**Hand-over note: portable tube tester for field workshops**

I visited an army signals repair depot. Its mechanics mend radios in vehicles and tents, and need a mains-powered tube tester built into its own carrying case. It must show whether a tube still has the mutual conductance its data table asks for, and find shorts, gas and worn rectifiers.

**What it must fit**
- Tubes with the old 4-, 5-, 6- and 7-pin bases, octal, loktal, 7- and 9-pin miniature, round and in-line subminiature, and acorn. Three rarer types turn up now and then: long-lead subminiatures, the 829-B and the 2C39.
- Heaters from 0.6 to 117 V.
- A 115 V supply that wanders by a tenth either way, through a NEMA 5-15 outlet with earth.

**Targets**
- 3,000 a year on contract.
- At most 440 mm long, 275 mm deep and 180 mm high, over everything that sticks out. The cases travel side by side in racks, so nothing should stand out further than it must.
- At most 9 kg with cord, leads and adapters, all stowed inside.
- Carried in one hand, with 25 mm of finger room. The handle takes a 160 N jerk without bending for good.
- Set down on rough ground just as it is carried.
- Shut, it keeps out rain and dust, and stays shut on bad roads. No fastener needs more than 50 N from a finger.
- The lid stays open by itself, and comes off without tools on a crowded bench.
- Use and storage from −40 to +52 °C.

**Cost and maker**
A middle-priced product, bid against others. The maker is a sheet-metal and press shop with an instrument wiring room. It has no hands to spare for welding and grinding seams. A small piece earns its own blanking die only from about 5,000 a year. Electrical units are to be bought from catalogues.

# The design

**What the brief comes down to**

Three loads matter. The handle takes 160 N, about twice the tester's weight. The lid must press on a seal all round, and stay pressed when the road shakes it. The case also stands on its back whenever it is put down, because the handle is on the front wall.

The rest is packing. Eleven sockets, twelve rotary controls, a meter and eight buttons need one panel, and the cord and accessories need a place too.

**Where the accessories go**

A bay beside the panel is the obvious place. The cord is 6.5 mm thick and I bend it no tighter than 22 mm, so the wound coil is 65 mm wide. The panel already makes the case 397 mm long, and the limit leaves 43 mm. The accessories therefore go in the lid.

The lid has 40 mm of room above the panel. Knobs stand 20 mm up, so the 32 mm adapters can't hang over them. They hang over the rear sockets, which stand only 1 mm up. These three octal adapters serve the rare tubes, so those need no panel space.

The transformer sets the body's height. Its can is 62 mm tall and hangs under a steel deck, 3 mm above the floor. The switches fill the 43 mm between deck and panel. The closed case is 160 mm high.

**Shells without seams**

Folded shells would need four welded corners each, or 24,000 seams a year, and the shop has no hands for them. Both shells are deep-drawn from 1.5 mm aluminium 6061, soft, then heat-treated to T4. The price is drawing tools and, for the body with its 8 mm corners, four draws with two anneals.

Drawn walls can't carry ledges, so spot-welded angles do that. Four in the body take the panel on twelve M4 screws, and four in the lid carry the gasket.

**A seal that tolerates its own scatter**

The body's rim presses 1.2 mm into a 4 mm ring of neoprene sponge, a 30% squeeze. The lid's skirt laps the rim by 3 mm and sheds rain. The sponge is thin on purpose: a lid pressed from above can sink only 2.8 mm further, and the latch hooks stay in their keepers.

A rigid hook latch would turn every tenth of a millimetre in sponge or welding into a different pull. Each latch instead pulls through two coil springs of 14 N/mm. Shut, they are squeezed 3.2 mm, so a latch pulls 2 × 14 × 3.2 = 90 N, and a 0.3 mm error changes that by only 8 N. The line of pull passes 3.7 mm behind the lever's pivot, so the pull itself holds the lever against the case. On the way the springs give another 1.1 mm and the pull peaks at 120 N.

**A lid that stays up and comes off**

A fixed hinge with a stay would hold the lid, but not release it. I use two slip hinges whose 6 mm pins point the same way, so the open lid slides off sideways. One pin is 5 mm longer and finds its knuckle first. A hairpin clip through its end keeps the lid on until a finger pulls the clip out. The brackets' heels stop the lid at 100°, just past upright, where its weight holds it.

**A handle that lies flat**

A fixed handle with 25 mm of finger room would fit the depth limit, but would stand out about 31 mm in the rack. The chosen handle lies within 20 mm. Two 3 mm stainless wire loops slide under raised brackets. When the grip is pulled, the loops draw inward until they meet the brackets' steps, then stand at 52°. That leaves about 32 mm under the grip's ends.

The grip is 1.5 mm stainless strip with a pressed rib. At the rib's end, 11 mm from the loop, the flat strip sees 80 N × 11 mm ÷ 7.1 mm³ = 124 MPa. The change of stiffness there may raise it to about 170 MPa, still under the 215 MPa yield. A loop's bar, taken as freely supported, sees 51 N × 7.75 mm ÷ 2.65 mm³ = 149 MPa.

Four rubber bumpers on the body, 25 mm high, take the ground. Two more on the lid's rear wall, between the hinges, keep the case from tipping. They are 20 mm high, and as the lid stands 4.5 mm proud, their tips lie only 0.5 mm behind the others. The hinges' heels reach 21 mm and stay clear.

**Reaching any pin of any tube**

One prewired socket for each tube type would never fit. The sockets' like pins are wired in parallel, and seven selector switches route heater, grid, plate, screen, cathode and suppressor to them. A pin taken by one selector is cut off from those after it, so two supplies can't meet. Eighteen transformer taps cover 0.6 to 117 V. Ferrite beads on the lugs of the octal, loktal and miniature sockets stop oscillation.

The plate is fed on alternate half cycles through two equal arms bridged by the meter. Equal pulses cancel; a grid signal unbalances them in proportion to mutual conductance.

The live core passes the power switch, a fuse lamp, a 100 ohm rheostat that trims the line and a 10 ohm resistor that makes up for a weak rheostat. The resistor is screwed under the panel, which cools it. The earth core ends on its own panel stud.

**How the pieces are made**

The latches' and hinges' sheet pieces and the handle brackets reach 6,000 a year, so they are blanked in dies and folded on the multi-slide. The cord cleat and plug clip, at 3,000, are laser-cut first. The long angles are laser-cut and bent on the brake. The panel is 3 mm aluminium, with its scales and all holes but the earth stud's cut in one laser set-up. Hinge pins, link pins and pivot studs are headed from wire, the handle's loops are bent from it, and knobs are moulded in phenolic. The long hinge pin is then drilled for its clip.

Switches, potentiometers, meter, transformer, sockets, lamps, buttons, rectifiers, the line resistor, bumpers, leads and fasteners are bought.

**Order of assembly**

Angles and handle brackets are welded to the body, the brackets over their loops, and the grip is curled round the loops. A jig on the rim sets the angles' depth. The shells are painted after welding. Bumpers, hinges and latch bases are riveted on.

The panel is fitted with its units and wired. The chassis, with transformer, board and rectifiers, is screwed under it and its tails are soldered. The panel is lowered in and screwed down. The finished lid, with its own two bumpers riveted on, slides onto its pins and is secured with the clip, and the spring links are hooked into the keepers and pinned into the levers.

**Check against the brief**

- **Size:** met, 397 × 248 × 160 mm over handle and bumpers, against 440 × 275 × 180 mm.
- **Mass:** estimated at 7.9 kg with accessories; to be weighed.
- **Finger room:** met, about 32 mm against 25 mm.
- **160 N on the handle:** to be tested. With the loops swung out, the sums stay below yield; brackets and spot welds are to be pull-tested. A jerk before the loops have swung out bends them harder, so that is tested too.
- **Set down as carried:** met on level ground, to be tested on rough. The body's bumpers are only 70 mm apart across the case's height; alone, they would let it tip at about 10°, too soon for rough ground. With the lid's two, the centre of mass, an estimated 76 mm up the case and 127 mm above the ground, lies at least 62 mm inside the tips' outer edges. As 62 ÷ 127 is the tangent of 26°, the case tips at about 26°. On rough ground the hinges share the landing, and that is what the test must show.
- **Finger force:** met at the latches. 120 N on the longest possible arm, 8.8 mm, needs 31 N at the lever's tip, 34 mm out. The pull that frees the hinge's clip is to be measured; it too must stay under 50 N.
- **Rain, dust and rough roads:** to be tested. Hinge play and welding scatter can cut the squeeze to 0.7 mm, or 18%, in places at the rear.
- **Lid stays open and comes off:** met on a level bench, once the cord is unwound from the lid. Friction alone would not surely keep the open lid from sliding along its pins, so the clip on the long pin stops it after about 1 mm. It is pulled by hand.
- **Conductance, shorts, gas and rectifiers:** to be tested with known tubes. A neon lamp shows shorts; gas and rectifiers have their own buttons.
- **Tube bases:** met with eleven sockets and three adapters. The 829-B's seven base pins pass through its adapter's eight, and the tester's own plate lead, with its booted clip, feeds the two plates on top in turn. Whether the idle half upsets the reading is to be tested.
- **Heater range:** met at the taps, missed at the sockets, as a 2.5 V, 2.5 A heater loses an estimated 11% in the wiring. Thicker wires must cut that, from the taps and all along the sockets, as any pin can be a heater's; their size has to be worked out.
- **Supply:** a tenth low, met up to 45 VA, as 103 V still exceeds the primary's 93 V; a tenth high, not yet shown. The lightest tube needs about 92 ohm, and a rheostat 10% low has only 90. The 10 ohm resistor in series, itself 10% low at worst, brings that to 90 + 9 = 99; as the 92 is an estimate, that margin is too thin to count on. It is to be measured, and the rheostat enlarged if the tube needs more. At 45 VA the resistor takes up to 5.3 V, and the fuse lamp up to 3.1 V, of the 10 V a low line can spare. The largest tubes draw more, so their drop has to be worked out and they are to be tried on a low line; if it passes 10 V, the primary needs a lower tap.
- **−40 to +52 °C:** to be tested. The plate rectifier, a type 83, works on mercury vapour, and mercury freezes at −39 °C. Its warm-up from the cold has to be worked out, or a rectifier without mercury chosen.
- **3,000 a year:** the processes suit it. **Cost:** not costed.

Some weak spots stay open. The transformer sits at the left end, so the case hangs crooked; the buyer has still to say whether that will do for carrying in one hand. The largest tubes overload the 45 VA supply, even when tested briefly: how long the transformer and rheostat stand it has to be worked out, or both must be larger. A shorted heater left on can overheat the rheostat before the fuse lamp opens. A thermal cut-out on it must open the live core first, at a temperature still to be found by test. The 10 ohm resistor carries the same current and must stand it until then. Its 50 W would allow 2.2 A with the tab kept at 25 °C; on the warmer panel it is to be tested together with the cut-out. The hinge's clip is a loose piece, and if it is lost, only friction keeps the open lid on its pins, so it needs a tether. The chassis has soldered tails instead of a connector, and the panel has no lifting handles. The cord cleat is only 18 mm wide, so a cord pulled tight round it bends harder than the 22 mm I plan for; the cleat must be made wider.

To the buyer: the model that follows doesn't yet have the thicker heater wires, the rheostat's cut-out, the clip's tether or the wider cleat. It can't be released until all four are made.

design.py (build123d, millimetres) builds the pieces and their assembly, and ends with product, the parts list, where each made piece names the folder of its shop programs. Its other words: bodies: what moves as one, the first standing still; joins: how the copies of a body hold; joints: a tree, each at 0 in the pose drawn; stops: copies that meet at the end of a range; followers: pushed along until they touch; springs: their two ends; cables: drawn only; order: each copy with the way it comes from, and how far; show: about six seconds of the product at work; yearly: how many are made in a year; spec: the ratings, loads, sizes and flows of such a product. Part 1 of 3:

FILE: design.py
"""Mutual-conductance tube tester in a drawn aluminium carrying case."""
from math import acos, asin, cos, degrees, dist, radians, sin, tan

from build123d import *


# Case
WALL, CORNER = 1.5, 8
LID_L, LID_H = 397, 42
LID_W = 213
OVERHANG, LAP = 4.5, 3  # the skirt stands off the body and laps its rim
BODY_L, BODY_W, BODY_H = LID_L - 2 * OVERHANG, LID_W - 2 * OVERHANG, 118.5
FOOT_H, FOOT_D, FOOT_PITCH = 2.5, 32, (300, 146)  # pressed dimples
RIM = FOOT_H + BODY_H
SKIRT = RIM - LAP
GASKET_T, GASKET_W, GASKET_R, SQUEEZE = 4, 8.5, 3, 1.2  # thin, so that a pressed lid can't sink out of its hooks
FRAME_H, FRAME_LEDGE, FRAME_EAR = 16, 10, 5  # four angles in the lid carry the gasket
FLANGE_H, FLANGE_LEDGE, ANGLE_GAP = 18, 15.5, 0.5  # four in the body carry the panel
RIVET_D, RIVET_HOLE, FRAME_HOLE = 3.5, 3.7, 4  # the angles' holes allow for the welding jig
BUMPER_D, BUMPER_H, BUMPER_FLOOR, BUMPER_X, BUMPER_Z = 25, 25, 3.5, 165, (22, 92)  # rear feet, higher than the hinges
LID_BUMPER_H, LID_BUMPER_X, LID_BUMPER_Z = 20, 50, 133  # two more on the lid's rear wall, against tipping
INSIDE_L, INSIDE_W, INSIDE_R = BODY_L - 2 * WALL, BODY_W - 2 * WALL, CORNER - WALL
LID_INSIDE_L, LID_INSIDE_W = LID_L - 2 * WALL, LID_W - 2 * WALL

# Latch: x across, y up from the lever's pivot, z out from the body
LATCH_X, LATCH_Z, LATCH_T, LATCH_R = 152, 100.5, 1.5, 0.75
PIVOT_OUT, EAR_R, STUD_D, STUD_L, RELIEF = 12, 4.4, 4, 2.1, 2
PIN_D, PIN_HOLE, LEVER_HOLE, LINK_PIN_Y, HOOK_PIN_Y, HOOK_PIN_L = 3, 3.2, 3.15, -8, 24.5, 18
KEEPER_W, KEEPER_TOP, KEEPER_PITCH, KEEPER_RIVET_Y, TONGUE_W, TONGUE_R = 17, 12.5, 8, 8, 13.5, 2.3
PULL_LINE = OVERHANG + LATCH_T + TONGUE_R  # both pins lie on it, behind the pivot: past centre
BASE_W, BASE_END, BASE_PITCH, BASE_RIVET_Y = 25.8, -22.5, 13.5, -16.5
LEVER_W, LEVER_H, LEVER_SIDE, LEVER_TAIL, TAIL_R, WINDOW_W, WINDOW_Y = 29.8, 15, -23, -26.5, 6, 22.2, -16.5
HOUSING_T, HOUSING_R, HOUSING_W, HOUSING_H, HOUSING_END, HOUSING_TOP = 1.2, 1, 21.4, 10.8, -11.5, 13
HOOK_T, HOOK_W, HOOK_H, HOOK_FIT = 2, 18.4, 7.1, 2.96
HOOK_LIFT, HOOK_STRETCH = 1, 1.5  # the shut latch lifts the hook off the link pin
HOOK_END = LINK_PIN_Y + PIN_D / 2 + HOOK_LIFT
SPRING_D, SPRING_WIRE, SPRING_COILS, SPRING_FREE, SPRING_PITCH = 6.4, 1.1, 7, 18.5, 6.6
SPRING_Y = HOOK_END + HOOK_T
SPRING_L = HOUSING_TOP - HOUSING_T - SPRING_Y
LEVER_OPEN, LINK_OPEN = 120, 110

# Handle: x along, y up, z out from the body
HANDLE_Z, STRAP_W = 74.5, 19
BRACKET_X, BRACKET_L, BRACKET_SPAN, BRACKET_RISE = 96.75, 73, 42.5, 6
WIRE_D, LOOP_L, LOOP_W, LOOP_R, LOOP_GAP, LOOP_TILT = 3, 40, 25, 3.5, 0.2, (15, 7.5)
GRIP_T, GRIP_L, GRIP_EYE, GRIP_CURL, RIB_L, RIB_W, RIB_H = 1.5, 110, 1.7, 260, 88, 13, 3
BAND_T, BAND_W, BAND_AT = 0.8, 10, (30.8, 12.5)
BAR_PLAY, LOOP_SAG = 2.6, 1.2  # the loops hang on the brackets' upper edges
BAR_X, BAR_OUT = BRACKET_X - BRACKET_SPAN / 2 + WALL + BAR_PLAY, BRACKET_RISE - BAR_PLAY  # a loop's bar in its bracket's inner corner

# Slip hinge: x along, y up from its axis, z out from the body
HINGE_X, HINGE_DROP, HINGE_T, HINGE_PIN_D, HINGE_FIT, HINGE_HOLE, LID_OPEN = 120, 7, 2, 6, 5.92, 6.2, 100
HINGE_W, HINGE_EAR, HINGE_HEEL, HINGE_END, HINGE_PITCH, HINGE_RIVET_Y = 28, 6, 11, -22, 11, -7
JOURNAL_D, POINT_L, POINT_ANGLE, PIN_LEAD = 5.8, 4, 15, 5  # one pin is longer, and enters its knuckle first
KNUCKLE_W, LEAF_PITCH, LEAF_RIVET_Y = 20, 36, 22
HAIRPIN_D, HAIRPIN_HOLE, HAIRPIN_AT = 1.2, 1.5, HINGE_W + KNUCKLE_W + 2  # just past the long pin's knuckle
HINGE_OUT = OVERHANG + HINGE_T + HINGE_HOLE / 2

# Stowage in the lid
CLEAT_X, CLEAT_L, CLEAT_SPAN, CLEAT_RISE, CLEAT_W, CORD_D, CORD_R = -110, 150, 90, 14, 18, 6.5, 22
PLUG_SPOT, PLUG = (-165, -22), (24, 30, 22)
ADAPTER_X, ADAPTER_Y, ADAPTER_D, ADAPTER_L = (-16, 24, 64), -73, 32, 28
LEAD_X, LEAD_Y, LEAD_D, LEAD_LOOP, SLEEVE_D, SLEEVE_L, TIP_D = 125, (0, 18, 42, 60), 3, 140, 10, 30, 2.38
CLIP_T, CLIP_LIP = 0.8, (2, 4)
CLIPS = {"Plug": (PLUG[0], 16, 1.5, 0.6, 18), "Adapter": (ADAPTER_D, 22, 2, 0.9, 18), "Lead": (SLEEVE_D, 8, 1, 0.7, 12)}  # span, height, splay, bite, length
RAIL_X, RAIL_L, RAIL_SPAN, RAIL_RISE, RAIL_W, RAIL_PITCH, FITTING_T = (-50, 165), 136, 104, 6, 22, 50, 4

# Panel: z = 0 is its face
PANEL_T, PANEL_Z, PANEL_GAP, SCREW_INSET = 3, RIM - 3, 0.5, 10
FLANGE_NUTS, END_NUTS = (-150, -50, 50, 150), (-45, 45)
M3_HOLE, M4_HOLE, M5_HOLE, CLINCH_HOLE, STANDOFF_D, HOLE_PLAY, LUG = 3.4, 4.8, 5.8, 5.4, 4.2, 0.4, 5
SHAFT_D, BUSHING_D, BUSHING_H, SHAFT_H = 6.35, 9.525, 5, 16  # 1/4 inch shafts in 3/8-32 bushings
KEY_D, KEY_R = 2.6, 9.5  # each control's locating key takes the torque of its stops
SHAFT_FLAT, KNOB_Z, KNOB_H, SET_SCREW_Z, SET_SCREW_L, POINTER_R = 2.4, 1.5, 18.5, 9.5, 10, 17
TICK_R, TICK_L, FINE_TICK_L, TICK_W, TICK_DEEP = 17.5, 2.5, 1.5, 0.2, 0.3
CONTROLS = {  # places, diameter, depth, lugs, swing, ticks
    "Selector": ([(-20, -24), (22, -24)] + [(-87 + 43 * n, -62) for n in range(5)], 32, 35, 19, 270, 10),
    "Function": ([(130, -57)], 32, 35, 18, 300, 11),
    "Bias": ([(-2, 24)], 30, 18, 3, 300, 51),
    "Shunt": ([(52, 24)], 30, 32, 6, 300, 51),
    "Voltage": ([(-113, 8)], 32, 28, 20, 306, 18),
    "Line": ([(-152, -58)], 40, 28, 3, 300, 0)}
WAFERS, WAFER_T, WAFER_PITCH = {"Selector": 5, "Function": 5, "Voltage": 2}, 1.6, 6
SOCKETS = {  # place, diameter, screw pitch, saddle angle, pin circle, pin diameters, pin angles: the standard bases
    "UX4": ((59, 66), 30, 41.3, 45, 16.26, (3.96, 3.18), (47, 137, 223, 313)),
    "UY5": ((16, 66), 30, 41.3, 45, 19.05, (3.18, 3.18), (30, 90, 180, 270, 330)),
    "U6A": ((-27, 66), 30, 41.3, 45, 19.05, (3.96, 3.18), range(30, 360, 60)),
    "U7B": ((-70, 66), 30, 41.3, 45, 21.72, (3.96, 3.18), (26, 78, 129, 180, 231, 282, 334)),
    "Octal": ((-110, 66), 28, 38.1, 45, 17.45, (2.36, 2.36), range(22, 360, 45)),
    "Loktal": ((-144, 62), 26, 38.1, 45, 17.45, (1.27, 1.27), range(22, 360, 45)),
    "Noval": ((-162, 29), 19, 28.6, 45, 11.89, (1.02, 1.02), range(36, 360, 36)),
    "Miniature": ((-162, 1), 15.5, 22.2, 45, 9.53, (1.02, 1.02), range(45, 360, 45)),
    "Subminiature": ((-130, 41), 9, 17, 0, 5.97, (0.5, 0.5), range(40, 360, 40)),
    "Inline": ((-103, 41), 11, 19, 0, 0, (0.5, 0.5), range(7)),
    "Acorn": ((-60, 10), 28, 38.1, 0, 22, (1.1, 1.1), (30, 90, 150, 210, 270, 330, 360))}
SOCKET_TOP, SOCKET_DEEP, SADDLE_T, ACORN_TOP = 1, 12, 1, 5
SMALL_U7 = 19.05  # the 7-pin socket takes the small base's pin circle too
BEADED, BEAD_D, BEAD_BORE, BEAD_L = ("Octal", "Loktal", "Noval", "Miniature"), 2.5, 1.3, 3  # a ferrite bead on each lug, clear of the next, stops oscillation
ADAPTERS = {  # pin circle, pin angles, hole diameters, stepped bore in the middle
    "Subminiature": (14, range(0, 360, 45), [1.5] * 8, [(3, 10)]),  # for long leads
    "Septar": (25.4, SOCKETS["U7B"][6], (1.5, 1.5, 1.5, 3.2, 1.5, 1.5, 1.5), [(10, 12)]),  # 829-B; its two plate leads are left off
    "Planar": (0, (), (), [(26.2, 5), (16.8, 14), (8.1, 24)])}  # 2C39: anode, grid and cathode rings
METER_AT, METER_FLANGE, METER_H, METER_D, METER_DEEP, METER_PCD, DIAL_D, NEEDLE_Y, NEEDLE_SWING = (117, 41), 89, 6, 70, 32, 80, 64, -18, 90
BUTTON_X, BUTTON_PITCH, BUTTON_D, BUTTON_STROKE, BANK_PITCH, BANK_DEEP = 169, 16, 10, 3, 138, 28
LAMPS = {  # place, holder's thread, base, its length, bulb, overall length; no lamp fits another's holder
    "Pilot": ((-86, -27), 17.5, 9.2, 13, 10.3, 30),  # No. 47, BA9s
    "Neon": ((83, -22), 17.5, 12, 14, 14.3, 39),  # NE-45, E12
    "Fuse": ((-120, -70), 22, 15.2, 17, 19, 36.5)}  # No. 81, BA15s
LAMP_H, HOLDER_FLOOR, BAYONETS, BAYONET_Z, BAYONET_D = 11, 4, ("Pilot", "Fuse"), 6, 1.6
JACKS, JACK_D, JACK_DEEP = [(-43, 38), (26, 42), (65, -22), (101, -22)], 6.35, 14  # for 2.38 mm tip plugs; grid, plate, noise
TOGGLE_AT, TOGGLE_D, TOGGLE_DEEP, TOGGLE_PIVOT, TOGGLE_SWING = (-165, -24), 11.9, 22, 5, 24  # 15/32-32 bushing
GLAND_AT, GLAND_D, GLAND_H, EARTH_AT, EARTH_D, NUT_H = (-166, 74), 12, 22, (-146, -5), 4, 2.4  # the gland hangs under the panel: the cord bends above it
RESISTOR_AT, RESISTOR, RESISTOR_TAB = (-113, -46), (9, 10.2, 4.5), 1.3  # screwed under the panel, which cools it

# Chassis: z = 0 is the deck's underside
DECK_Z, DECK_X, DECK_W, LEG_W, LEG_FOOT, LEG_SCREW_Y = 69, (-166, 50), 58, 20, 19, 24.5
LEGS = [(-140, 1), (-113, -1), (-86, 1), (-59, -1), (25, 1)]  # two on each side of the transformer, staggered for the brake
APRON_W, APRON_H, APRON_ROOT, TUBE_Y, TUBE_Z, CLAMP_T = 86, 62, 13, 23, -33, 0.8
TUBES = {"UX4": (-TUBE_Y, 34.9, 52, 121), "Octal": (TUBE_Y, 32.2, 30, 72)}  # y, base (medium 4-pin, intermediate octal), bulb, seated height
CAN_X, CAN, CAN_PITCH, CAN_STUD, CAN_GRID = -115, (96, 76, 62), (76, 36), 11, (12, 6.4, 4, 11)
BOARD_X, BOARD, BOARD_PITCH, BOARD_HOLE, STANDOFF_L, PAD_PITCH, PAD_Y, SHUNT_PAD = -12, (84, 120, 1.6), (72, 46), 3.5, 10, 4.5, 55, (17, -35)
HEATER_VOLTS = (0.6, 1.1, 1.5, 2, 2.5, 3, 4.3, 5, 6.3, 7.5, 10, 12.6, 20, 25, 35, 50, 75, 117)
WINDINGS = "E P1 P2 A0 A170 B0 B20 B35 B170 B287 H1 HC H2 S1 SC S2 G1 GC G2 V0 V5 N93".split() + [f"F{volts}" for volts in (0, *HEATER_VOLTS)]
PADS = ("ARM_A K ARM_B RET_A M_PLUS M_MINUS RET_B RANGE SIG0 SIG05 SIG1 SIG5 GAS G_IN G_OUT SHORT_IN NEON_A NEON_B "
        "BIAS SCR56 SCREEN LINE AC HUM_A HUM HUM_B DIODE_IN DIODE RECT_IN RECT P_IN P_OUT COLD_IN COLD S_IN S_OUT M_SHUNT").split()
HARNESS_Z, HARNESS_Y = 75, 66

UP = (Align.CENTER, Align.CENTER, Align.MIN)
DOWN = (Align.CENTER, Align.CENTER, Align.MAX)
ACROSS, FLIP = Rot(0, 90, 0), Rot(180, 0, 0)


def front(x, z, out=0):
    """A place on the body's front wall: x to the right, y up, z outward."""
    return Pos(x, -BODY_W / 2 - out, z) * Rot(90, 0, 0)


def pair(places, pitch, y=0, z=0):
    return [at * Pos(s * pitch / 2, y, z) for at in places for s in (-1, 1)]


def polar(radius, angles):
    return [(radius * sin(radians(a)), radius * cos(radians(a))) for a in angles]


def grid(dx, dy, nx=2, ny=2):
    return [(dx * (i - (nx - 1) / 2), dy * (j - (ny - 1) / 2)) for i in range(nx) for j in range(ny)]


def from_above(places):
    return [(at.position.X, at.position.Y) for at in places]


def along_walls(at, inside, angles):
    """Places on two opposite walls of a shell: x along the wall, y inward."""
    return [at * Rot(0, 0, a) * Pos(0, -inside / 2) for a in angles]


def on_panel(spots, z=0):
    return [Pos(x, y, PANEL_Z + z) for x, y in spots]


BODY_AT, LID_AT = Pos(0, 0, FOOT_H), Pos(0, 0, SKIRT + LID_H) * FLIP
FRAME_AT, FLANGE_AT = Pos(0, 0, RIM - SQUEEZE + GASKET_T), Pos(0, 0, PANEL_Z - PANEL_T) * FLIP
BODY_PAN, LID_PAN = (BODY_L, BODY_W, BODY_H, True), (LID_L, LID_W, LID_H)
FRAMES, END_FRAMES = along_walls(FRAME_AT, LID_INSIDE_W, (0, 180)), along_walls(FRAME_AT, LID_INSIDE_L, (90, 270))
FLANGES, END_FLANGES = along_walls(FLANGE_AT, INSIDE_W, (0, 180)), along_walls(FLANGE_AT, INSIDE_L, (90, 270))
FLANGE_HOLES = [at * Pos(x, SCREW_INSET - WALL) for places, nuts in ((FLANGES, FLANGE_NUTS), (END_FLANGES, END_NUTS)) for at in places for x in nuts]
PANEL_SCREWS = from_above(FLANGE_HOLES)
BUMPERS = [Rot(0, 0, 180) * front(x, z) for x in (-BUMPER_X, BUMPER_X) for z in BUMPER_Z]
LID_BUMPERS = [Rot(0, 0, 180) * front(x, LID_BUMPER_Z, OVERHANG) for x in (-LID_BUMPER_X, LID_BUMPER_X)]
LATCHES = [front(x, LATCH_Z) for x in (-LATCH_X, LATCH_X)]
LINKS = [at * Pos(0, 0, PULL_LINE) for at in LATCHES]
HINGES = [Rot(0, 0, 180) * front(x, SKIRT - HINGE_DROP) for x in (HINGE_X, -HINGE_X)]
BASE_RIVETS = pair(LATCHES, BASE_PITCH, BASE_RIVET_Y, LATCH_T)
HINGE_RIVETS = pair(HINGES, HINGE_PITCH, HINGE_RIVET_Y, HINGE_T)
KEEPER_RIVETS = pair(LATCHES, KEEPER_PITCH, HOOK_PIN_Y + KEEPER_RIVET_Y, OVERHANG + LATCH_T)
LEAF_RIVETS = pair([at * Pos(KNUCKLE_W / 2, 0) for at in HINGES], LEAF_PITCH, LEAF_RIVET_Y, OVERHANG + HINGE_T)

GRIP_TILT = degrees(asin(LOOP_L * (sin(radians(LOOP_TILT[0])) - sin(radians(LOOP_TILT[1]))) / GRIP_L))
RIGHT_LOOP = front(BAR_X, HANDLE_Z - LOOP_SAG, BAR_OUT) * Rot(0, LOOP_TILT[1], 0) * Rot(0, 0, 180)
GRIP_AT = RIGHT_LOOP * Pos(LOOP_L, 0) * Rot(0, LOOP_TILT[1] - GRIP_TILT, 0) * Pos(GRIP_L / 2, 0)
LEFT_LOOP = GRIP_AT * Pos(GRIP_L / 2, 0) * Rot(0, GRIP_TILT + LOOP_TILT[0], 0) * Pos(LOOP_L, 0) * Rot(0, 0, 180)
LOOPS = [LEFT_LOOP, RIGHT_LOOP]

CEILING = LID_AT * Pos(0, 0, WALL)
CLEAT_AT, PLUG_AT = CEILING * Pos(CLEAT_X, 0), CEILING * Pos(*PLUG_SPOT, CLIP_T)
ADAPTER_CLIPS = [CEILING * Pos(x, ADAPTER_Y) for x in ADAPTER_X]
ADAPTER_AT = {kind: at * Pos(0, ADAPTER_L / 2, CLIP_T + ADAPTER_D / 2) * Rot(90, 0, 0) for kind, at in zip(ADAPTERS, ADAPTER_CLIPS)}
LEAD_CLIPS = [CEILING * Pos(LEAD_X, y) * Rot(0, 0, 90) for y in LEAD_Y]
LEAD_ENDS = [at * Pos(0, SLEEVE_L / 2, CLIP_T + SLEEVE_D / 2) * Rot(90, 0, 0) for at in LEAD_CLIPS]
RAILS = [CEILING * Pos(x, 0) * Rot(0, 0, 90) for x in RAIL_X]
DIALS = {name: [at * Rot(0, 0, row[4] / 2) for at in on_panel(row[0])] for name, row in CONTROLS.items()}  # at the start of their swing
KNOBS = [at * Pos(0, 0, KNOB_Z) for places in DIALS.values() for at in places]
DECK = Pos(0, 0, DECK_Z)
TUBE_AT = {base: DECK * Pos(DECK_X[1], row[0], TUBE_Z) * ACROSS for base, row in TUBES.items()}
SEATS = {base: [on_panel([row[0]])[0] * Rot(0, 0, row[3])] + [TUBE_AT[base] for _ in TUBES.keys() & {base}] for base, row in SOCKETS.items()}
SOCKET_SCREWS = [at for base, row in SOCKETS.items() for at in pair(SEATS[base][:1], row[2])]
TUBE_SCREWS = [at for base in TUBES for at in pair([TUBE_AT[base]], SOCKETS[base][2])]
METER, BANK, TOGGLE, GLAND, EARTH = on_panel([METER_AT, (BUTTON_X, 0), TOGGLE_AT, GLAND_AT, EARTH_AT])
LINE_RESISTOR = on_panel([RESISTOR_AT])[0] * Rot(0, 0, 180)  # its lugs lie toward the rheostat
LAMP_AT = {name: on_panel(row[:1])[0] for name, row in LAMPS.items()}
METER_SCREWS = [METER * Pos(spot) for spot in polar(METER_PCD / 2, (0, 120, 240))]
BANK_SCREWS = pair([BANK * Rot(0, 0, 90)], BANK_PITCH)
BUTTONS = [BANK * Pos(spot) for spot in grid(0, BUTTON_PITCH, 1, 8)]
LEG_SCREWS = [(x, side * LEG_SCREW_Y) for x, side in LEGS]
CAN_AT, BOARD_AT = DECK * Pos(CAN_X, 0), DECK * Pos(BOARD_X, 0, PANEL_T - STANDOFF_L) * FLIP
PAD_SPOTS = [(x, y) for y, x in grid(2 * PAD_Y, PAD_PITCH, 2, len(PADS) // 2)] + [SHUNT_PAD]


# Sections and blanks that several pieces share
def bent(t, r, *points):
    """The section of a strip of thickness t, bent to inside radius r at the corners of its centre line."""
    with BuildSketch() as section:
        with BuildLine():
            FilletPolyline(*points, radius=r + t / 2)
        trace(line_width=t)
    return section.sketch


def curled(t, r, length, angle, tail=0):
    """The section of a strip that runs along +x under the origin and curls up round it."""
    with BuildSketch() as section:
        with BuildLine():
            run = Line((-length, -r - t / 2), (0, -r - t / 2))
            curl = JernArc(run @ 1, run % 1, r + t / 2, angle)
            if tail:
                Line(curl @ 1, curl @ 1 + (curl % 1) * tail)
        trace(line_width=t)
    return section.sketch


def channel(t, r, width, height):
    """A U section that stands on z = 0."""
    x = (width - t) / 2
    return Plane.XZ * bent(t, r, (-x, height), (-x, t / 2), (x, t / 2), (x, height))

def hat(length, span, rise):
    """The section of a strap with two feet on z = 0 and a raised middle."""
    x, z = (span - WALL) / 2, WALL / 2
    return Plane.XZ * bent(WALL, WALL, (-length / 2, z), (-x, z), (-x, z + rise), (x, z + rise), (x, z), (length / 2, z))


def pan(length, width, height, feet=False):
    """A drawn shell, open at the top."""
    with BuildPart() as shell:
        with BuildSketch():
            RectangleRounded(length, width, CORNER)
        extrude(amount=height)
        fillet(faces().sort_by(Axis.Z)[0].edges(), CORNER)
        if feet:
            with GridLocations(*FOOT_PITCH, 2, 2):
                Cone(FOOT_D / 2 - 3 * FOOT_H, FOOT_D / 2, FOOT_H, align=DOWN)
            fillet([e for e in edges() if e.is_closed], 6)
        offset(amount=-WALL, openings=faces().sort_by(Axis.Z)[-1])
    return shell.part


def drawn_piece(sizes, place, rivets):
    """A pan with its rivet holes."""
    with BuildPart() as piece:
        add(pan(*sizes))
        with Locations([place.inverse() * at for at in rivets]):
            Hole(RIVET_HOLE / 2, 4 * WALL)
    return piece.part


def wall_angle(length, height, ledge, nuts=()):
    """An angle along x: its ledge lies on z = 0, its leg against the wall at y = 0."""
    with BuildPart() as strip:
        extrude(Plane.YZ * bent(WALL, WALL, (WALL / 2, height), (WALL / 2, WALL / 2), (ledge, WALL / 2)), length / 2, both=True)
        for x in nuts:
            with Locations((x, SCREW_INSET - WALL)):
                Hole(CLINCH_HOLE / 2)
    return strip.part


def clip(span, height, splay, bite, length):
    """Two springy jaws that lean in on what they hold, with lips that lead it in."""
    x = (span + CLIP_T) / 2
    half = [(x + splay, CLIP_T / 2), (x - bite, height), (x + CLIP_LIP[0], height + CLIP_LIP[1])]
    with BuildPart() as jaws:
        extrude(Plane.XZ * bent(CLIP_T, CLIP_T, *[(-u, v) for u, v in half[::-1]], *half), length / 2, both=True)
    return jaws.part


def turned(*steps, bore=0):
    """A round piece along z, from (diameter, from, to) steps."""
    with BuildPart() as piece:
        for d, z0, z1 in steps:
            with Locations((0, 0, z0)):
                Cylinder(d / 2, z1 - z0, align=UP)
        if bore:
            Hole(bore / 2)
    return piece.part


def dome(d, height):
    with BuildPart() as head:
        with BuildSketch(Plane.XZ):
            with BuildLine():
                TangentArc((0, height), (d / 2, 0), tangent=(1, 0))
                Polyline((d / 2, 0), (0, 0), (0, height))
            make_face()
        revolve()
    return head.part

# The case
def make_body():
    """Its rim is the sealing edge, deburred like the lid's."""
    return drawn_piece(BODY_PAN, BODY_AT, BASE_RIVETS + HINGE_RIVETS + BUMPERS)


def make_lid():
    return drawn_piece(LID_PAN, LID_AT, KEEPER_RIVETS + LEAF_RIVETS + LID_BUMPERS)


def make_gasket_frame():
    """Front and rear are alike; their ears carry the gasket round the corners."""
    half, heel = LID_INSIDE_L / 2 - INSIDE_R, 2 * WALL
    with BuildPart() as frame:
        add(wall_angle(2 * (half + FRAME_EAR), FRAME_H, FRAME_LEDGE))
        with BuildSketch():
            Polygon((half, 0), (half + FRAME_EAR, 0), (half + FRAME_EAR, heel + FRAME_EAR), (half, heel), align=None)
            mirror(about=Plane.YZ)
        extrude(amount=FRAME_H, mode=Mode.SUBTRACT)
        for place, rivets in zip(FRAMES, (KEEPER_RIVETS, LEAF_RIVETS + LID_BUMPERS)):
            with Locations([place.inverse() * at for at in rivets]):
                Hole(FRAME_HOLE / 2, 4 * WALL)
    return frame.part


def make_end_frame():
    return wall_angle(LID_INSIDE_W - 2 * (FRAME_LEDGE + ANGLE_GAP), FRAME_H, FRAME_LEDGE)


def make_panel_flange():
    """Front and rear are alike; the rear one backs the hinges' rivets."""
    with BuildPart() as flange:
        add(wall_angle(INSIDE_L - 2 * (INSIDE_R + ANGLE_GAP), FLANGE_H, FLANGE_LEDGE, FLANGE_NUTS))
        with Locations([FLANGES[0].inverse() * at for at in HINGE_RIVETS]):
            Hole(FRAME_HOLE / 2, 4 * WALL)
    return flange.part


def make_end_flange():
    return wall_angle(INSIDE_W - 2 * (FLANGE_LEDGE + ANGLE_GAP), FLANGE_H, FLANGE_LEDGE, END_NUTS)


def make_gasket():
    """It is bonded to the skirt as well, and so closes the seams behind the frame."""
    with BuildPart() as gasket:
        with BuildSketch():
            RectangleRounded(LID_INSIDE_L, LID_INSIDE_W, INSIDE_R)
            RectangleRounded(LID_INSIDE_L - 2 * GASKET_W, LID_INSIDE_W - 2 * GASKET_W, GASKET_R, mode=Mode.SUBTRACT)
        extrude(amount=GASKET_T)
    return gasket.part


# The latch
def make_latch_base():
    with BuildPart() as base:
        extrude(channel(LATCH_T, LATCH_R, BASE_W, PIVOT_OUT + EAR_R), EAR_R, both=True)
        fillet(edges().filter_by(Axis.X).group_by(Axis.Z)[-1], EAR_R - 0.1)
        with BuildSketch():
            Rectangle(BASE_W - 2 * (LATCH_T + LATCH_R), -BASE_END, align=(Align.CENTER, Align.MAX))
            with Locations((0, BASE_END)):
                RectangleRounded(BASE_W - 0.5, -BASE_END - EAR_R - RELIEF, 1.5, align=(Align.CENTER, Align.MIN))
            with Locations(pair([Pos()], BASE_PITCH, BASE_RIVET_Y)):
                Circle(RIVET_HOLE / 2, mode=Mode.SUBTRACT)
        extrude(amount=LATCH_T)
        with Locations(Pos(0, 0, PIVOT_OUT) * ACROSS):
            Hole(STUD_D / 2 + 0.1)
    return base.part


def make_latch_lever():
    """The sides' back edges stop it on the case; its tail curves in behind two notches."""
    bend_x, bend_z, rail_y = LEVER_W / 2 - LATCH_T - LATCH_R, LEVER_H - LATCH_T - LATCH_R, -EAR_R - LATCH_T
    with BuildPart() as lever:
        extrude(Pos(0, rail_y, LEVER_H) * FLIP * channel(LATCH_T, LATCH_R, LEVER_W, 3), rail_y - LEVER_SIDE, dir=(0, -1, 0))
        with Locations((0, WINDOW_Y, LEVER_H)):
            Box(WINDOW_W, -WINDOW_Y, 2 * LATCH_T, align=(Align.CENTER, Align.MIN, Align.CENTER), mode=Mode.SUBTRACT)
        with BuildSketch(*[Plane.YZ.offset(s * (LEVER_W - LATCH_T) / 2) for s in (-1, 1)]):
            Polygon((LEVER_SIDE, 0), (WINDOW_Y, 0), (rail_y, 3), (2.5, PIVOT_OUT - 3), (0, bend_z), (LEVER_SIDE, bend_z), align=None)
            with Locations((0, PIVOT_OUT)):
                Circle(EAR_R)
                Circle(LEVER_HOLE / 2, mode=Mode.SUBTRACT)
            with Locations((LINK_PIN_Y, PULL_LINE)):
                Circle(LEVER_HOLE / 2, mode=Mode.SUBTRACT)
        extrude(amount=LATCH_T / 2, both=True)
        tail = Plane.YZ * curled(LATCH_T, TAIL_R, LEVER_SIDE - LEVER_TAIL, 70, 1.5)
        extrude(Pos(0, LEVER_TAIL, LEVER_H - LATCH_T - TAIL_R) * FLIP * tail, LEVER_W / 2, both=True)
        with BuildSketch(Plane.XY.offset(LEVER_H)):
            Polygon((bend_x, LEVER_SIDE), (bend_x, LEVER_SIDE - LATCH_T), (LEVER_W / 2, LEVER_TAIL + 0.3), (LEVER_W / 2, LEVER_SIDE), align=None)
            mirror(about=Plane.YZ)
        extrude(amount=-LATCH_T, mode=Mode.SUBTRACT)
    return lever.part


def make_spring_housing():
    """A box with its seam behind; the top flange, between the hook's arms, is the springs' seat."""
    t, seam = HOUSING_T, 0.15
    x, z, top = (HOUSING_W - t) / 2, (HOUSING_H - t) / 2, HOUSING_TOP - t / 2
    with BuildPart() as housing:
        box = bent(t, HOUSING_R, (-seam, -z), (-x, -z), (-x, z), (x, z), (x, -z), (seam, -z))
        extrude(Plane.XZ.offset(-HOUSING_END) * box, HOUSING_TOP - t - HOUSING_R - HOUSING_END, dir=(0, 1, 0))
        extrude(Plane.YZ * bent(t, HOUSING_R, (0, z), (top, z), (top, t - z - 0.3)), HOOK_W / 2 - HOOK_T - 0.3, both=True)
        with Locations(Pos(0, LINK_PIN_Y) * ACROSS):
            Hole(PIN_HOLE / 2)
    return housing.part


def make_draw_hook():
    x, foot, top = (HOOK_W - HOOK_T) / 2, HOOK_END + HOOK_T / 2, HOOK_PIN_Y + HOOK_H / 2
    with BuildPart() as hook:
        extrude(bent(HOOK_T, HOOK_T / 2, (-x, top), (-x, foot), (x, foot), (x, top)), HOOK_H / 2, both=True)
        fillet(edges().filter_by(Axis.X).group_by(Axis.Y)[-1], HOOK_H / 2 - 0.01)
        with Locations(Pos(0, HOOK_PIN_Y) * ACROSS):
            Hole(HOOK_FIT / 2)
    return hook.part


def make_keeper():
    """Its origin is on the hook's pin."""
    neck, shoulder = 3.5, 6.5
    with BuildPart() as keeper:
        tongue = Plane.YZ * curled(LATCH_T, TONGUE_R, neck, 150, 1.6)
        extrude(Pos(0, TONGUE_R - PIN_D / 2) * Rot(0, 0, 180) * tongue, TONGUE_W / 2, both=True)
        fillet(edges().filter_by(lambda e: abs(e.length - LATCH_T) < 0.01).group_by(Axis.Z)[-2], 1.5)
        with BuildSketch(Plane.XY.offset(-TONGUE_R - LATCH_T)):
            Polygon((0, neck), (TONGUE_W / 2, neck), (KEEPER_W / 2, shoulder), (KEEPER_W / 2, KEEPER_TOP), (0, KEEPER_TOP), align=None)
            mirror(about=Plane.YZ)
            fillet(vertices().group_by(Axis.Y)[-1], 3.5)
            with Locations(pair([Pos()], KEEPER_PITCH, KEEPER_RIVET_Y)):
                Circle(RIVET_HOLE / 2, mode=Mode.SUBTRACT)
        extrude(amount=LATCH_T)
    return keeper.part


def make_pivot_stud():
    """Peened over the lever's side; its head is the journal."""
    with BuildPart() as stud:
        add(turned((STUD_D, -STUD_L, 0), (PIN_D, 0, LATCH_T)))
        add(Pos(0, 0, LATCH_T) * dome(4.5, 0.8))
    return stud.part


def make_link_pin():
    with BuildPart() as pin:
        Cylinder(PIN_D / 2, LEVER_W)
        add(Pos(0, 0, LEVER_W / 2) * dome(5, 1.2))
        mirror(about=Plane.XY)
    return pin.part


def make_latch_spring():
    return turned((SPRING_D, 0, SPRING_L), bore=SPRING_D - 2 * SPRING_WIRE)


# The handle
def make_handle_bracket():
    with BuildPart() as bracket:
        extrude(hat(BRACKET_L, BRACKET_SPAN, BRACKET_RISE), STRAP_W / 2, both=True)
    return bracket.part


def make_loop():
    """Its origin is on the bar under the bracket; the wire's ends meet inside the grip's curl."""
    y = LOOP_W / 2
    with BuildPart() as loop:
        with BuildLine():
            path = FilletPolyline((LOOP_L, LOOP_GAP / 2), (LOOP_L, y), (0, y), (0, -y), (LOOP_L, -y), (LOOP_L, -LOOP_GAP / 2), radius=LOOP_R)
        with BuildSketch(Plane(path @ 0, z_dir=path % 0)):
            Circle(WIRE_D / 2)
        sweep()
    return loop.part


def make_band():
    """Wrapped round both sides of a loop, it keeps them from spreading."""
    with BuildPart() as band:
        half = Plane.YZ * curled(BAND_T, WIRE_D / 2, LOOP_W / 2, 180, 6)
        extrude(Pos(0, LOOP_W / 2) * Rot(0, 180, 0) * half, BAND_W / 2, both=True)
        mirror(about=Plane.XZ)
    return band.part


def make_grip(curl=GRIP_CURL, tail=0):
    crown = (RIB_W**2 / 4 + RIB_H**2) / (2 * RIB_H)
    centre = GRIP_EYE + GRIP_T + RIB_H - crown
    with BuildPart() as grip:
        half = Plane.XZ * curled(GRIP_T, GRIP_EYE, GRIP_L / 2, curl, tail)
        extrude(Pos(GRIP_L / 2, 0) * FLIP * half, STRAP_W / 2, both=True)
        mirror(about=Plane.YZ)
        for depth, mode in ((0, Mode.ADD), (GRIP_T, Mode.SUBTRACT)):  # the rib's outside, then its hollow
            z = GRIP_EYE + GRIP_T - depth
            with BuildPart(mode=mode):
                with BuildSketch(Plane.XY.offset(centre)):
                    SlotCenterToCenter(RIB_L - RIB_W, 2 * (crown - depth))
                    split(bisect_by=Plane.XZ)
                revolve(axis=Axis((0, 0, centre), (1, 0, 0)))
                split(bisect_by=Plane.XY.offset(z))
            fillet(faces().filter_by_position(Axis.Z, z - 0.01, z + 0.01).sort_by(SortBy.AREA)[-1].inner_wires()[0].edges(), 2 + depth)
    return grip.part


# The hinge and the stowage in the lid
def make_hinge_bracket():
    """Two ears carry the pin; the open lid rests on their heels."""
    root, tip = [(Pos(0, HINGE_OUT) * Rot(0, 0, LID_OPEN) * Pos(s, -HINGE_HOLE / 2)).position for s in (0, HINGE_HEEL)]
    with BuildPart() as bracket:
        extrude(channel(HINGE_T, HINGE_T, HINGE_W, tip.Y + 1), -HINGE_END, both=True)
        with BuildSketch(Plane.YZ):
            with BuildLine():
                FilletPolyline(root, tip, tip - (12, 0), (HINGE_END, 8), radius=1.5)
                Polyline((HINGE_END, 8), (HINGE_END, 0), (HINGE_EAR, 0), (HINGE_EAR, HINGE_OUT), root)
            make_face()
            with Locations((0, HINGE_OUT)):
                Circle(HINGE_EAR)
                Circle(HINGE_FIT / 2, mode=Mode.SUBTRACT)
        extrude(amount=HINGE_W, both=True, mode=Mode.INTERSECT)
        with Locations(pair([Pos()], HINGE_PITCH, HINGE_RIVET_Y)):
            Hole(RIVET_HOLE / 2)
    return bracket.part


def make_hinge_leaf():
    """Its origin is on the pin; the plate reaches over the bracket's ears."""
    with BuildPart() as leaf:
        knuckle = Plane.YZ * curled(HINGE_T, HINGE_HOLE / 2, HINGE_DROP + 4, 260, 2.2)
        extrude(Pos((HINGE_W + KNUCKLE_W) / 2 + 0.3, 0) * Rot(0, 0, 180) * knuckle, KNUCKLE_W / 2, both=True)
        with BuildSketch(Plane.XY.offset(-HINGE_HOLE / 2 - HINGE_T)):
            with Locations((KNUCKLE_W / 2, HINGE_DROP)):
                RectangleRounded(HINGE_W + KNUCKLE_W + 6, LEAF_RIVET_Y + 2 * RIVET_D - HINGE_DROP, 2, align=(Align.CENTER, Align.MIN))
            with Locations(pair([Pos(KNUCKLE_W / 2, 0)], LEAF_PITCH, LEAF_RIVET_Y)):
                Circle(RIVET_HOLE / 2, mode=Mode.SUBTRACT)
        extrude(amount=HINGE_T)
    return leaf.part


def make_hinge_pin(lead=0):
    """Its journal is thinner than its seat, and passes the bracket's ears unscraped."""
    seat, journal, end = HINGE_PIN_D / 2, JOURNAL_D / 2, HINGE_W + KNUCKLE_W + lead
    with BuildPart() as pin:
        with BuildSketch(Plane.XZ):
            Polygon((0, 0), (seat, 0), (seat, HINGE_W), (journal, HINGE_W + 0.3), (journal, end),
                    (journal - POINT_L * tan(radians(POINT_ANGLE)), end + POINT_L), (0, end + POINT_L), align=None)
        revolve(axis=Axis.Z)
        Cylinder(4.75, 2, align=DOWN)
    return pin.part


def make_long_hinge_pin():
    """A cross hole near its end takes the hairpin clip."""
    return make_hinge_pin(PIN_LEAD) - Pos(0, 0, HAIRPIN_AT) * Rot(90, 0, 0) * turned((HAIRPIN_HOLE, -HINGE_PIN_D, HINGE_PIN_D))


def make_cord_cleat():
    with BuildPart() as cleat:
        extrude(Pos(0, 0, CLEAT_RISE + WALL) * FLIP * hat(CLEAT_L, CLEAT_SPAN, CLEAT_RISE), CLEAT_W / 2, both=True)
        fillet(edges().filter_by(Axis.Z).filter_by(lambda e: abs(e.center().X) > CLEAT_L / 2 - 1), 5)
    return cleat.part


def make_plug_clip():
    return clip(*CLIPS["Plug"])


def make_adapter_clip():
    return clip(*CLIPS["Adapter"])


def make_lead_clip():
    return clip(*CLIPS["Lead"])


def make_lid_rail():
    with BuildPart() as rail:
        extrude(hat(RAIL_L, RAIL_SPAN, RAIL_RISE), RAIL_W / 2, both=True)
        with GridLocations(RAIL_PITCH, 0, 2, 1):
            Hole(STANDOFF_D / 2)
    return rail.part


# The instrument
def ticks():
    """Place and length of each mark of the scales; y points outward. On the fine dials every fifth is long."""
    return [(Pos(spot) * Rot(0, 0, swing * (n / (count - 1) - 0.5)) * Pos(0, TICK_R), FINE_TICK_L if count > 20 and n % 5 else TICK_L)
            for spots, *_, swing, count in CONTROLS.values() for spot in spots for n in range(count)]


def make_panel(engraved=True):
    screws = SOCKET_SCREWS + METER_SCREWS + BANK_SCREWS + [LINE_RESISTOR]
    holes = [(M4_HOLE, PANEL_SCREWS + LEG_SCREWS), (M3_HOLE, from_above(screws)), (EARTH_D, [EARTH_AT])]
    units = [(METER_D, [METER_AT]), (JACK_D, JACKS), (TOGGLE_D, [TOGGLE_AT]), (GLAND_D, [GLAND_AT])]
    units += [(BUTTON_D + 0.6, from_above(BUTTONS)), (KEY_D, from_above([at * Pos(0, KEY_R) for at in KNOBS]))]
    units += [(BUSHING_D, row[0]) for row in CONTROLS.values()] + [(row[1], [row[0]]) for row in (SOCKETS | LAMPS).values()]
    with BuildPart() as panel:
        with BuildSketch():
            RectangleRounded(INSIDE_L - 2 * PANEL_GAP, INSIDE_W - 2 * PANEL_GAP, INSIDE_R)
            for d, spots in holes + [(round(d + HOLE_PLAY, 1), spots) for d, spots in units]:
                with Locations(spots):
                    Circle(d / 2, mode=Mode.SUBTRACT)
        extrude(amount=-PANEL_T)
        for length in (TICK_L, FINE_TICK_L) * engraved:
            with Locations([at * Pos(0, length / 2) for at, mark in ticks() if mark == length]):
                Box(TICK_W, length, TICK_DEEP, align=DOWN, mode=Mode.SUBTRACT)
    return panel.part

def make_chassis():
    """Five legs hang the deck under the panel; the apron at its end carries the rectifiers."""
    t, (left, right) = PANEL_T, DECK_X
    y, top = DECK_W / 2 + 1.5 * t, PANEL_Z - DECK_Z - 1.5 * t
    with BuildPart() as chassis:
        with Locations((left, 0)):
            Box(right - left - APRON_ROOT, DECK_W, t, align=(Align.MIN, Align.CENTER, Align.MIN))
        extrude(Plane.XZ * bent(t, t, (right - APRON_ROOT, t / 2), (right - t / 2, t / 2), (right - t / 2, -APRON_H)), APRON_W / 2, both=True)
        for x, side in LEGS:
            leg = bent(t, t, (0, t / 2), (side * y, t / 2), (side * y, top), (side * (y - LEG_FOOT), top))
            extrude(Plane.YZ.offset(x) * leg, LEG_W / 2, both=True)
        with Locations([(*spot, top) for spot in LEG_SCREWS]):
            Hole(CLINCH_HOLE / 2, t)
        for x, pitch, d in ((CAN_X, CAN_PITCH, M5_HOLE), (BOARD_X, BOARD_PITCH, STANDOFF_D)):
            with Locations((x, 0)), GridLocations(*pitch, 2, 2):
                Hole(d / 2, t)
        for d, places in [(M3_HOLE, TUBE_SCREWS)] + [(SOCKETS[base][1] + HOLE_PLAY, [at]) for base, at in TUBE_AT.items()]:
            with Locations([DECK.inverse() * at for at in places]):
                Hole(d / 2, t)
    return chassis.part


def make_board():
    with BuildPart() as board:
        Box(*BOARD, align=UP)
        with GridLocations(*BOARD_PITCH, 2, 2):
            Hole(BOARD_HOLE / 2)
    return board.part


def knob_hollow():
    """A recess over the bushing's nut, and the shaft's bore."""
    with BuildPart() as hollow:
        Cone(8, 7.8, BUSHING_H - KNOB_Z + 0.7, align=UP)
        Cone(SHAFT_D / 2 + 0.2, SHAFT_D / 2 + 0.08, SHAFT_H - KNOB_Z, align=UP)
    return hollow.part


def set_screw_hole():
    return Pos(0, 0, SET_SCREW_Z) * Rot(90, 0, 0) * turned((4, 0, 20))

def pointer_form():
    """A round skirt under a blade that points to +y."""
    with BuildPart() as form:
        Cone(10.5, 9.5, 9, align=UP)
        fillet(edges().sort_by(Axis.Z)[-1], 3)
        with BuildSketch():
            Polygon((-4.8, -13), (4.8, -13), (4.8, 4), (1.5, POINTER_R - 1.5), (0, POINTER_R), (-1.5, POINTER_R - 1.5), (-4.8, 4), align=None)
        extrude(amount=KNOB_H, taper=1.5)
        with BuildSketch(Plane.YZ):
            RectangleRounded(2 * POINTER_R + 0.4, 2 * KNOB_H, 14)
            Rectangle(20, 2 * KNOB_H, align=(Align.MAX, Align.CENTER))
        extrude(amount=15, both=True, mode=Mode.INTERSECT)
    return form.part


def fluted_form():
    """A pointer at the skirt and a groove in the top point to +y."""
    with BuildPart() as form:
        Cone(15, 14.2, KNOB_H, align=UP)
        fillet(edges().sort_by(Axis.Z)[-1], 2.5)
        with PolarLocations(18, 8):
            Cone(5, 5.8, KNOB_H, align=UP, mode=Mode.SUBTRACT)
        with BuildSketch():
            Polygon((-5, 8), (5, 8), (0, POINTER_R + 1), align=None)
        extrude(amount=6, taper=3)
        with BuildSketch(Plane.XZ.offset(-POINTER_R)):
            Polygon((0, KNOB_H - 0.8), (1, KNOB_H + 0.2), (-1, KNOB_H + 0.2), align=None)
        extrude(amount=POINTER_R, mode=Mode.SUBTRACT)
    return form.part


def make_pointer_knob():
    return pointer_form() - knob_hollow() - set_screw_hole()


def make_fluted_knob():
    return fluted_form() - knob_hollow() - set_screw_hole()


# Bought parts, by their outsides. Panel units have z = 0 on the panel's face.
def make_rivet(grip):
    head = dome(1.75 * RIVET_D, 0.6 * RIVET_D)
    return turned((RIVET_D, -grip, 0)) + head + Pos(0, 0, -grip) * FLIP * head


def make_screw(d, length):
    across, high = {3: (5.6, 2.4), 4: (8, 3.1)}[d]
    with BuildPart() as screw:
        add(turned((d, -length, 0), (across, 0, high)))
        fillet(edges().sort_by(Axis.Z)[-1], high / 2)
        with Locations([Pos(0, 0, high) * Rot(0, 0, a) for a in (0, 90)]):
            Box(d, d / 5, high, mode=Mode.SUBTRACT)
    return screw.part


def make_nut(d, flats, height=NUT_H):
    with BuildPart() as nut:
        with BuildSketch():
            RegularPolygon(flats / 2, 6, major_radius=False)
            Circle(d / 2, mode=Mode.SUBTRACT)
        extrude(amount=height)
    return nut.part


def with_lugs(body, spots, depth):
    with BuildPart() as unit:
        add(body)
        with Locations([(x, y, -depth) for x, y in spots]):
            Box(0.9, 0.9, LUG, align=DOWN)
    return unit.part


def control_lugs(name):
    _, d, depth, count, *_ = CONTROLS[name]
    return polar(d / 2 - 2.5, [n * min(30, 360 / count) for n in range(count)]), depth


def make_control(name):
    _, d, depth, *_ = CONTROLS[name]
    wafers = [(d, n * WAFER_PITCH - depth, n * WAFER_PITCH - depth + WAFER_T) for n in range(WAFERS.get(name, 0))]
    body = [(d - 4, -7, -PANEL_T), (12, -depth, -7), *wafers] if wafers else [(d, -depth, -PANEL_T)]
    key = Pos(0, KEY_R) * turned((KEY_D, -PANEL_T, -0.3))
    return with_lugs(turned((BUSHING_D, -PANEL_T, BUSHING_H), *body, bore=SHAFT_D + 0.05) + key, *control_lugs(name))


def make_shaft():
    return turned((SHAFT_D, -SHAFT_H, SHAFT_H)) - Pos(0, -SHAFT_FLAT - 2, BUSHING_H + 2) * Box(SHAFT_D, 4, SHAFT_H, align=UP)


def pins(base):
    """Each pin's place and diameter, anticlockwise seen from the tube; on the old bases the first and last are the heater's, and thicker."""
    *_, circle, (heater, other), angles = SOCKETS[base]
    spots = polar(circle / 2, [-a for a in angles]) if circle else grid(1.27, 0, len(angles), 1)
    return [(spot, heater if n in (0, len(spots) - 1) else other) for n, spot in enumerate(spots)]


def make_socket(base):
    _, d, pitch, _, circle, (pin_d, _), angles = SOCKETS[base]
    with BuildPart() as socket:
        add(turned((d, -SOCKET_DEEP, ACORN_TOP if base == "Acorn" else SOCKET_TOP)))
        with BuildSketch(Plane.XY.offset(-PANEL_T)):
            Circle(d / 2 + 1.5)
            SlotCenterToCenter(pitch, 7)
            with GridLocations(pitch, 0, 2, 1):
                Circle(M3_HOLE / 2, mode=Mode.SUBTRACT)
        extrude(amount=-SADDLE_T)
        if base == "Acorn":  # the tube's pins stand out radially and lie in sprung slots
            Hole(7.5)
            with Locations([Rot(0, 0, a) * Pos(0, circle / 2, ACORN_TOP) for a in angles]):
                Box(pin_d, 8, 2.5, align=DOWN, mode=Mode.SUBTRACT)
        else:
            small = [(Vector(spot) * SMALL_U7 / circle, pin) for spot, pin in pins(base) if base == "U7B"]
            for spot, pin in pins(base) + small + [((0, 0), {"Octal": 8, "Loktal": 6.7}.get(base, 2.5))] * (circle > 0):
                with Locations(spot):
                    Hole(pin / 2, SOCKET_DEEP - 1)
    return with_lugs(socket.part, [spot for spot, _ in pins(base)], SOCKET_DEEP)


def make_tube(base):
    _, foot, bulb, height = TUBES[base]
    with BuildPart() as tube:
        add(turned((foot, SOCKET_TOP, 28), (bulb, 28, height)))
        fillet(edges().sort_by(Axis.Z)[-1], bulb / 2 - 3)
        for spot, pin in pins(base):
            add(Pos(spot) * turned((pin, 2 - SOCKET_DEEP, SOCKET_TOP)))
    return tube.part


def make_tube_clamp(base):
    """Two sprung jaws on a plate that the socket's screws hold."""
    foot, (_, d, pitch, *_) = TUBES[base][1], SOCKETS[base]
    with BuildPart() as clamp:
        with BuildSketch():
            SlotCenterToCenter(pitch, 7)
            Circle(foot / 2 + 0.6)
            Circle((d + HOLE_PLAY) / 2, mode=Mode.SUBTRACT)
            with GridLocations(pitch, 0, 2, 1):
                Circle(M3_HOLE / 2, mode=Mode.SUBTRACT)
        extrude(amount=CLAMP_T)
        with BuildSketch():
            Circle(foot / 2 + 0.6)
            Circle(foot / 2, mode=Mode.SUBTRACT)
            Rectangle(pitch, 9, mode=Mode.SUBTRACT)
        extrude(amount=16)
    return clamp.part


def make_meter():
    with BuildPart() as meter:
        add(turned((METER_FLANGE, 0, METER_H), (METER_D, -METER_DEEP, 0)))
        fillet(edges().sort_by(Axis.Z)[-1], 1.5)
        Cylinder(DIAL_D / 2, METER_H, align=UP, mode=Mode.SUBTRACT)
        with PolarLocations(METER_PCD / 2, 3, 90):
            Hole(M3_HOLE / 2)
    return with_lugs(meter.part, *LUGS["meter"])


def make_meter_dial():
    with BuildPart() as dial:
        Cylinder(DIAL_D / 2, 1, align=UP)
        with Locations((0, NEEDLE_Y, 1)):
            Hole(1.05)
            with PolarLocations(39, 13, 90 - NEEDLE_SWING / 2, NEEDLE_SWING, endpoint=True):
                Box(4, 0.5, TICK_DEEP, align=DOWN, mode=Mode.SUBTRACT)
    return dial.part


def make_meter_needle():
    return turned((2, 0.1, 2), (7, 2, 3)) + Pos(0, 20, 2.5) * Box(0.7, 40, 0.6)


def make_button_bank():
    with BuildPart() as bank:
        with Locations((0, 0, -PANEL_T)):
            Box(14, BANK_PITCH + 8, SADDLE_T, align=DOWN)
            Box(14, 8 * BUTTON_PITCH, BANK_DEEP - PANEL_T, align=DOWN)
        with GridLocations(0, BANK_PITCH, 1, 2):
            Hole(M3_HOLE / 2)
        with GridLocations(0, BUTTON_PITCH, 1, 8):
            Hole(2.05, BANK_DEEP - 2)
    return with_lugs(bank.part, *LUGS["bank"])


def make_button():
    with BuildPart() as button:
        add(turned((4, -20, 1), (BUTTON_D, BUTTON_STROKE - PANEL_T, 12)))
        fillet(edges().sort_by(Axis.Z)[-1], 1.5)
    return button.part


def make_power_switch():
    body = turned((TOGGLE_D, -PANEL_T, 7)) - turned((7, 1.5, 7)) + Pos(0, 0, -PANEL_T) * Box(14, 24, TOGGLE_DEEP - PANEL_T, align=DOWN)
    return with_lugs(body, *LUGS["toggle"])


def make_toggle():
    return Sphere(3.45) + Cone(1.4, 2.4, 14, align=UP)


def make_lamp_holder(name):
    """The lamp's base lies at the bottom of an insulating well, which the bulb fills."""
    _, d, base, base_l, bulb, length = LAMPS[name]
    foot = LAMP_H - length
    with BuildPart() as holder:
        add(turned((d + 4, 0, 2), (d, foot - HOLDER_FLOOR, 0)))
        add(turned((base + 0.1 * (name in BAYONETS), foot, 0), (bulb + 0.4, foot + base_l, 2)), mode=Mode.SUBTRACT)
        if name in BAYONETS:
            with Locations((0, 0, foot + BAYONET_Z - BAYONET_D / 2)):
                Cylinder(base / 2 + 1.2, BAYONET_D, align=UP, mode=Mode.SUBTRACT)
                Box(BAYONET_D + 0.4, base + 2.2, length, align=UP, mode=Mode.SUBTRACT)
    return with_lugs(holder.part, *LUGS[name])


def make_lamp(name):
    *_, base, base_l, bulb, length = LAMPS[name]
    foot = LAMP_H - length
    with BuildPart() as lamp:
        add(turned((base, foot, foot + base_l), (bulb, foot + base_l, LAMP_H)))
        fillet(edges().sort_by(Axis.Z)[-1], bulb / 2 - 0.5)
        if name in BAYONETS:
            with Locations(Pos(0, 0, foot + BAYONET_Z) * ACROSS):
                Cylinder(BAYONET_D / 2, base + 2)
    return lamp.part


def make_jack():
    return with_lugs(turned((11, 0, 4), (JACK_D, -JACK_DEEP, 0)) - turned((2.4, -10, 4)), *LUGS["jack"])


def make_gland():
    return turned((GLAND_D, -8, 5.5), (16.7, 5.5, 17), (14, 17, GLAND_H), bore=CORD_D) + make_nut(GLAND_D, 15, 3.5)


def make_earth_lug():
    return turned((8, 0, CLAMP_T), bore=4.3) + Pos(8, 0) * Box(9, 3, CLAMP_T, align=UP)


def make_line_resistor():
    """Its origin is on the screw through its tab."""
    with BuildPart() as resistor:
        with Locations((4.95, 0, -PANEL_T)):
            Box(15.5, RESISTOR[1], RESISTOR_TAB, align=DOWN)
        with Locations((8.2, 0, -PANEL_T)):
            Box(*RESISTOR, align=DOWN)
        Hole(M3_HOLE / 2)
    return with_lugs(resistor.part, *LUGS["resistor"])


def make_transformer():
    with BuildPart() as can:
        Box(*CAN, align=DOWN)
        fillet(edges().filter_by(Axis.Z), 4)
        with GridLocations(*CAN_PITCH, 2, 2):
            Cylinder(2.5, CAN_STUD, align=UP)
        with Locations(CAN_FACE), GridLocations(*CAN_GRID):
            Cylinder(1.5, LUG, align=DOWN)
    return can.part


def make_plug():
    with BuildPart() as plug:
        Box(*PLUG, align=UP)
        fillet(edges().filter_by(Axis.Y), 3)
        with Locations(Pos(0, PLUG[1] / 2, 5.5) * Rot(-90, 0, 0)):  # NEMA 5-15 blades and earth pin
            with GridLocations(12.7, 0, 2, 1):
                Box(1.5, 6.3, 16, align=UP)
            with Locations((0, -11.9)):
                Cylinder(2.4, 19, align=UP)
    return plug.part


def make_bumper(height=BUMPER_H):
    with BuildPart() as bumper:
        Cone(BUMPER_D / 2, BUMPER_D / 2 - 2, height, align=UP)
        fillet(edges().sort_by(Axis.Z)[-1], 2)
        with Locations((0, 0, height)):
            CounterBoreHole(RIVET_HOLE / 2, 5.5, height - BUMPER_FLOOR)
    return bumper.part
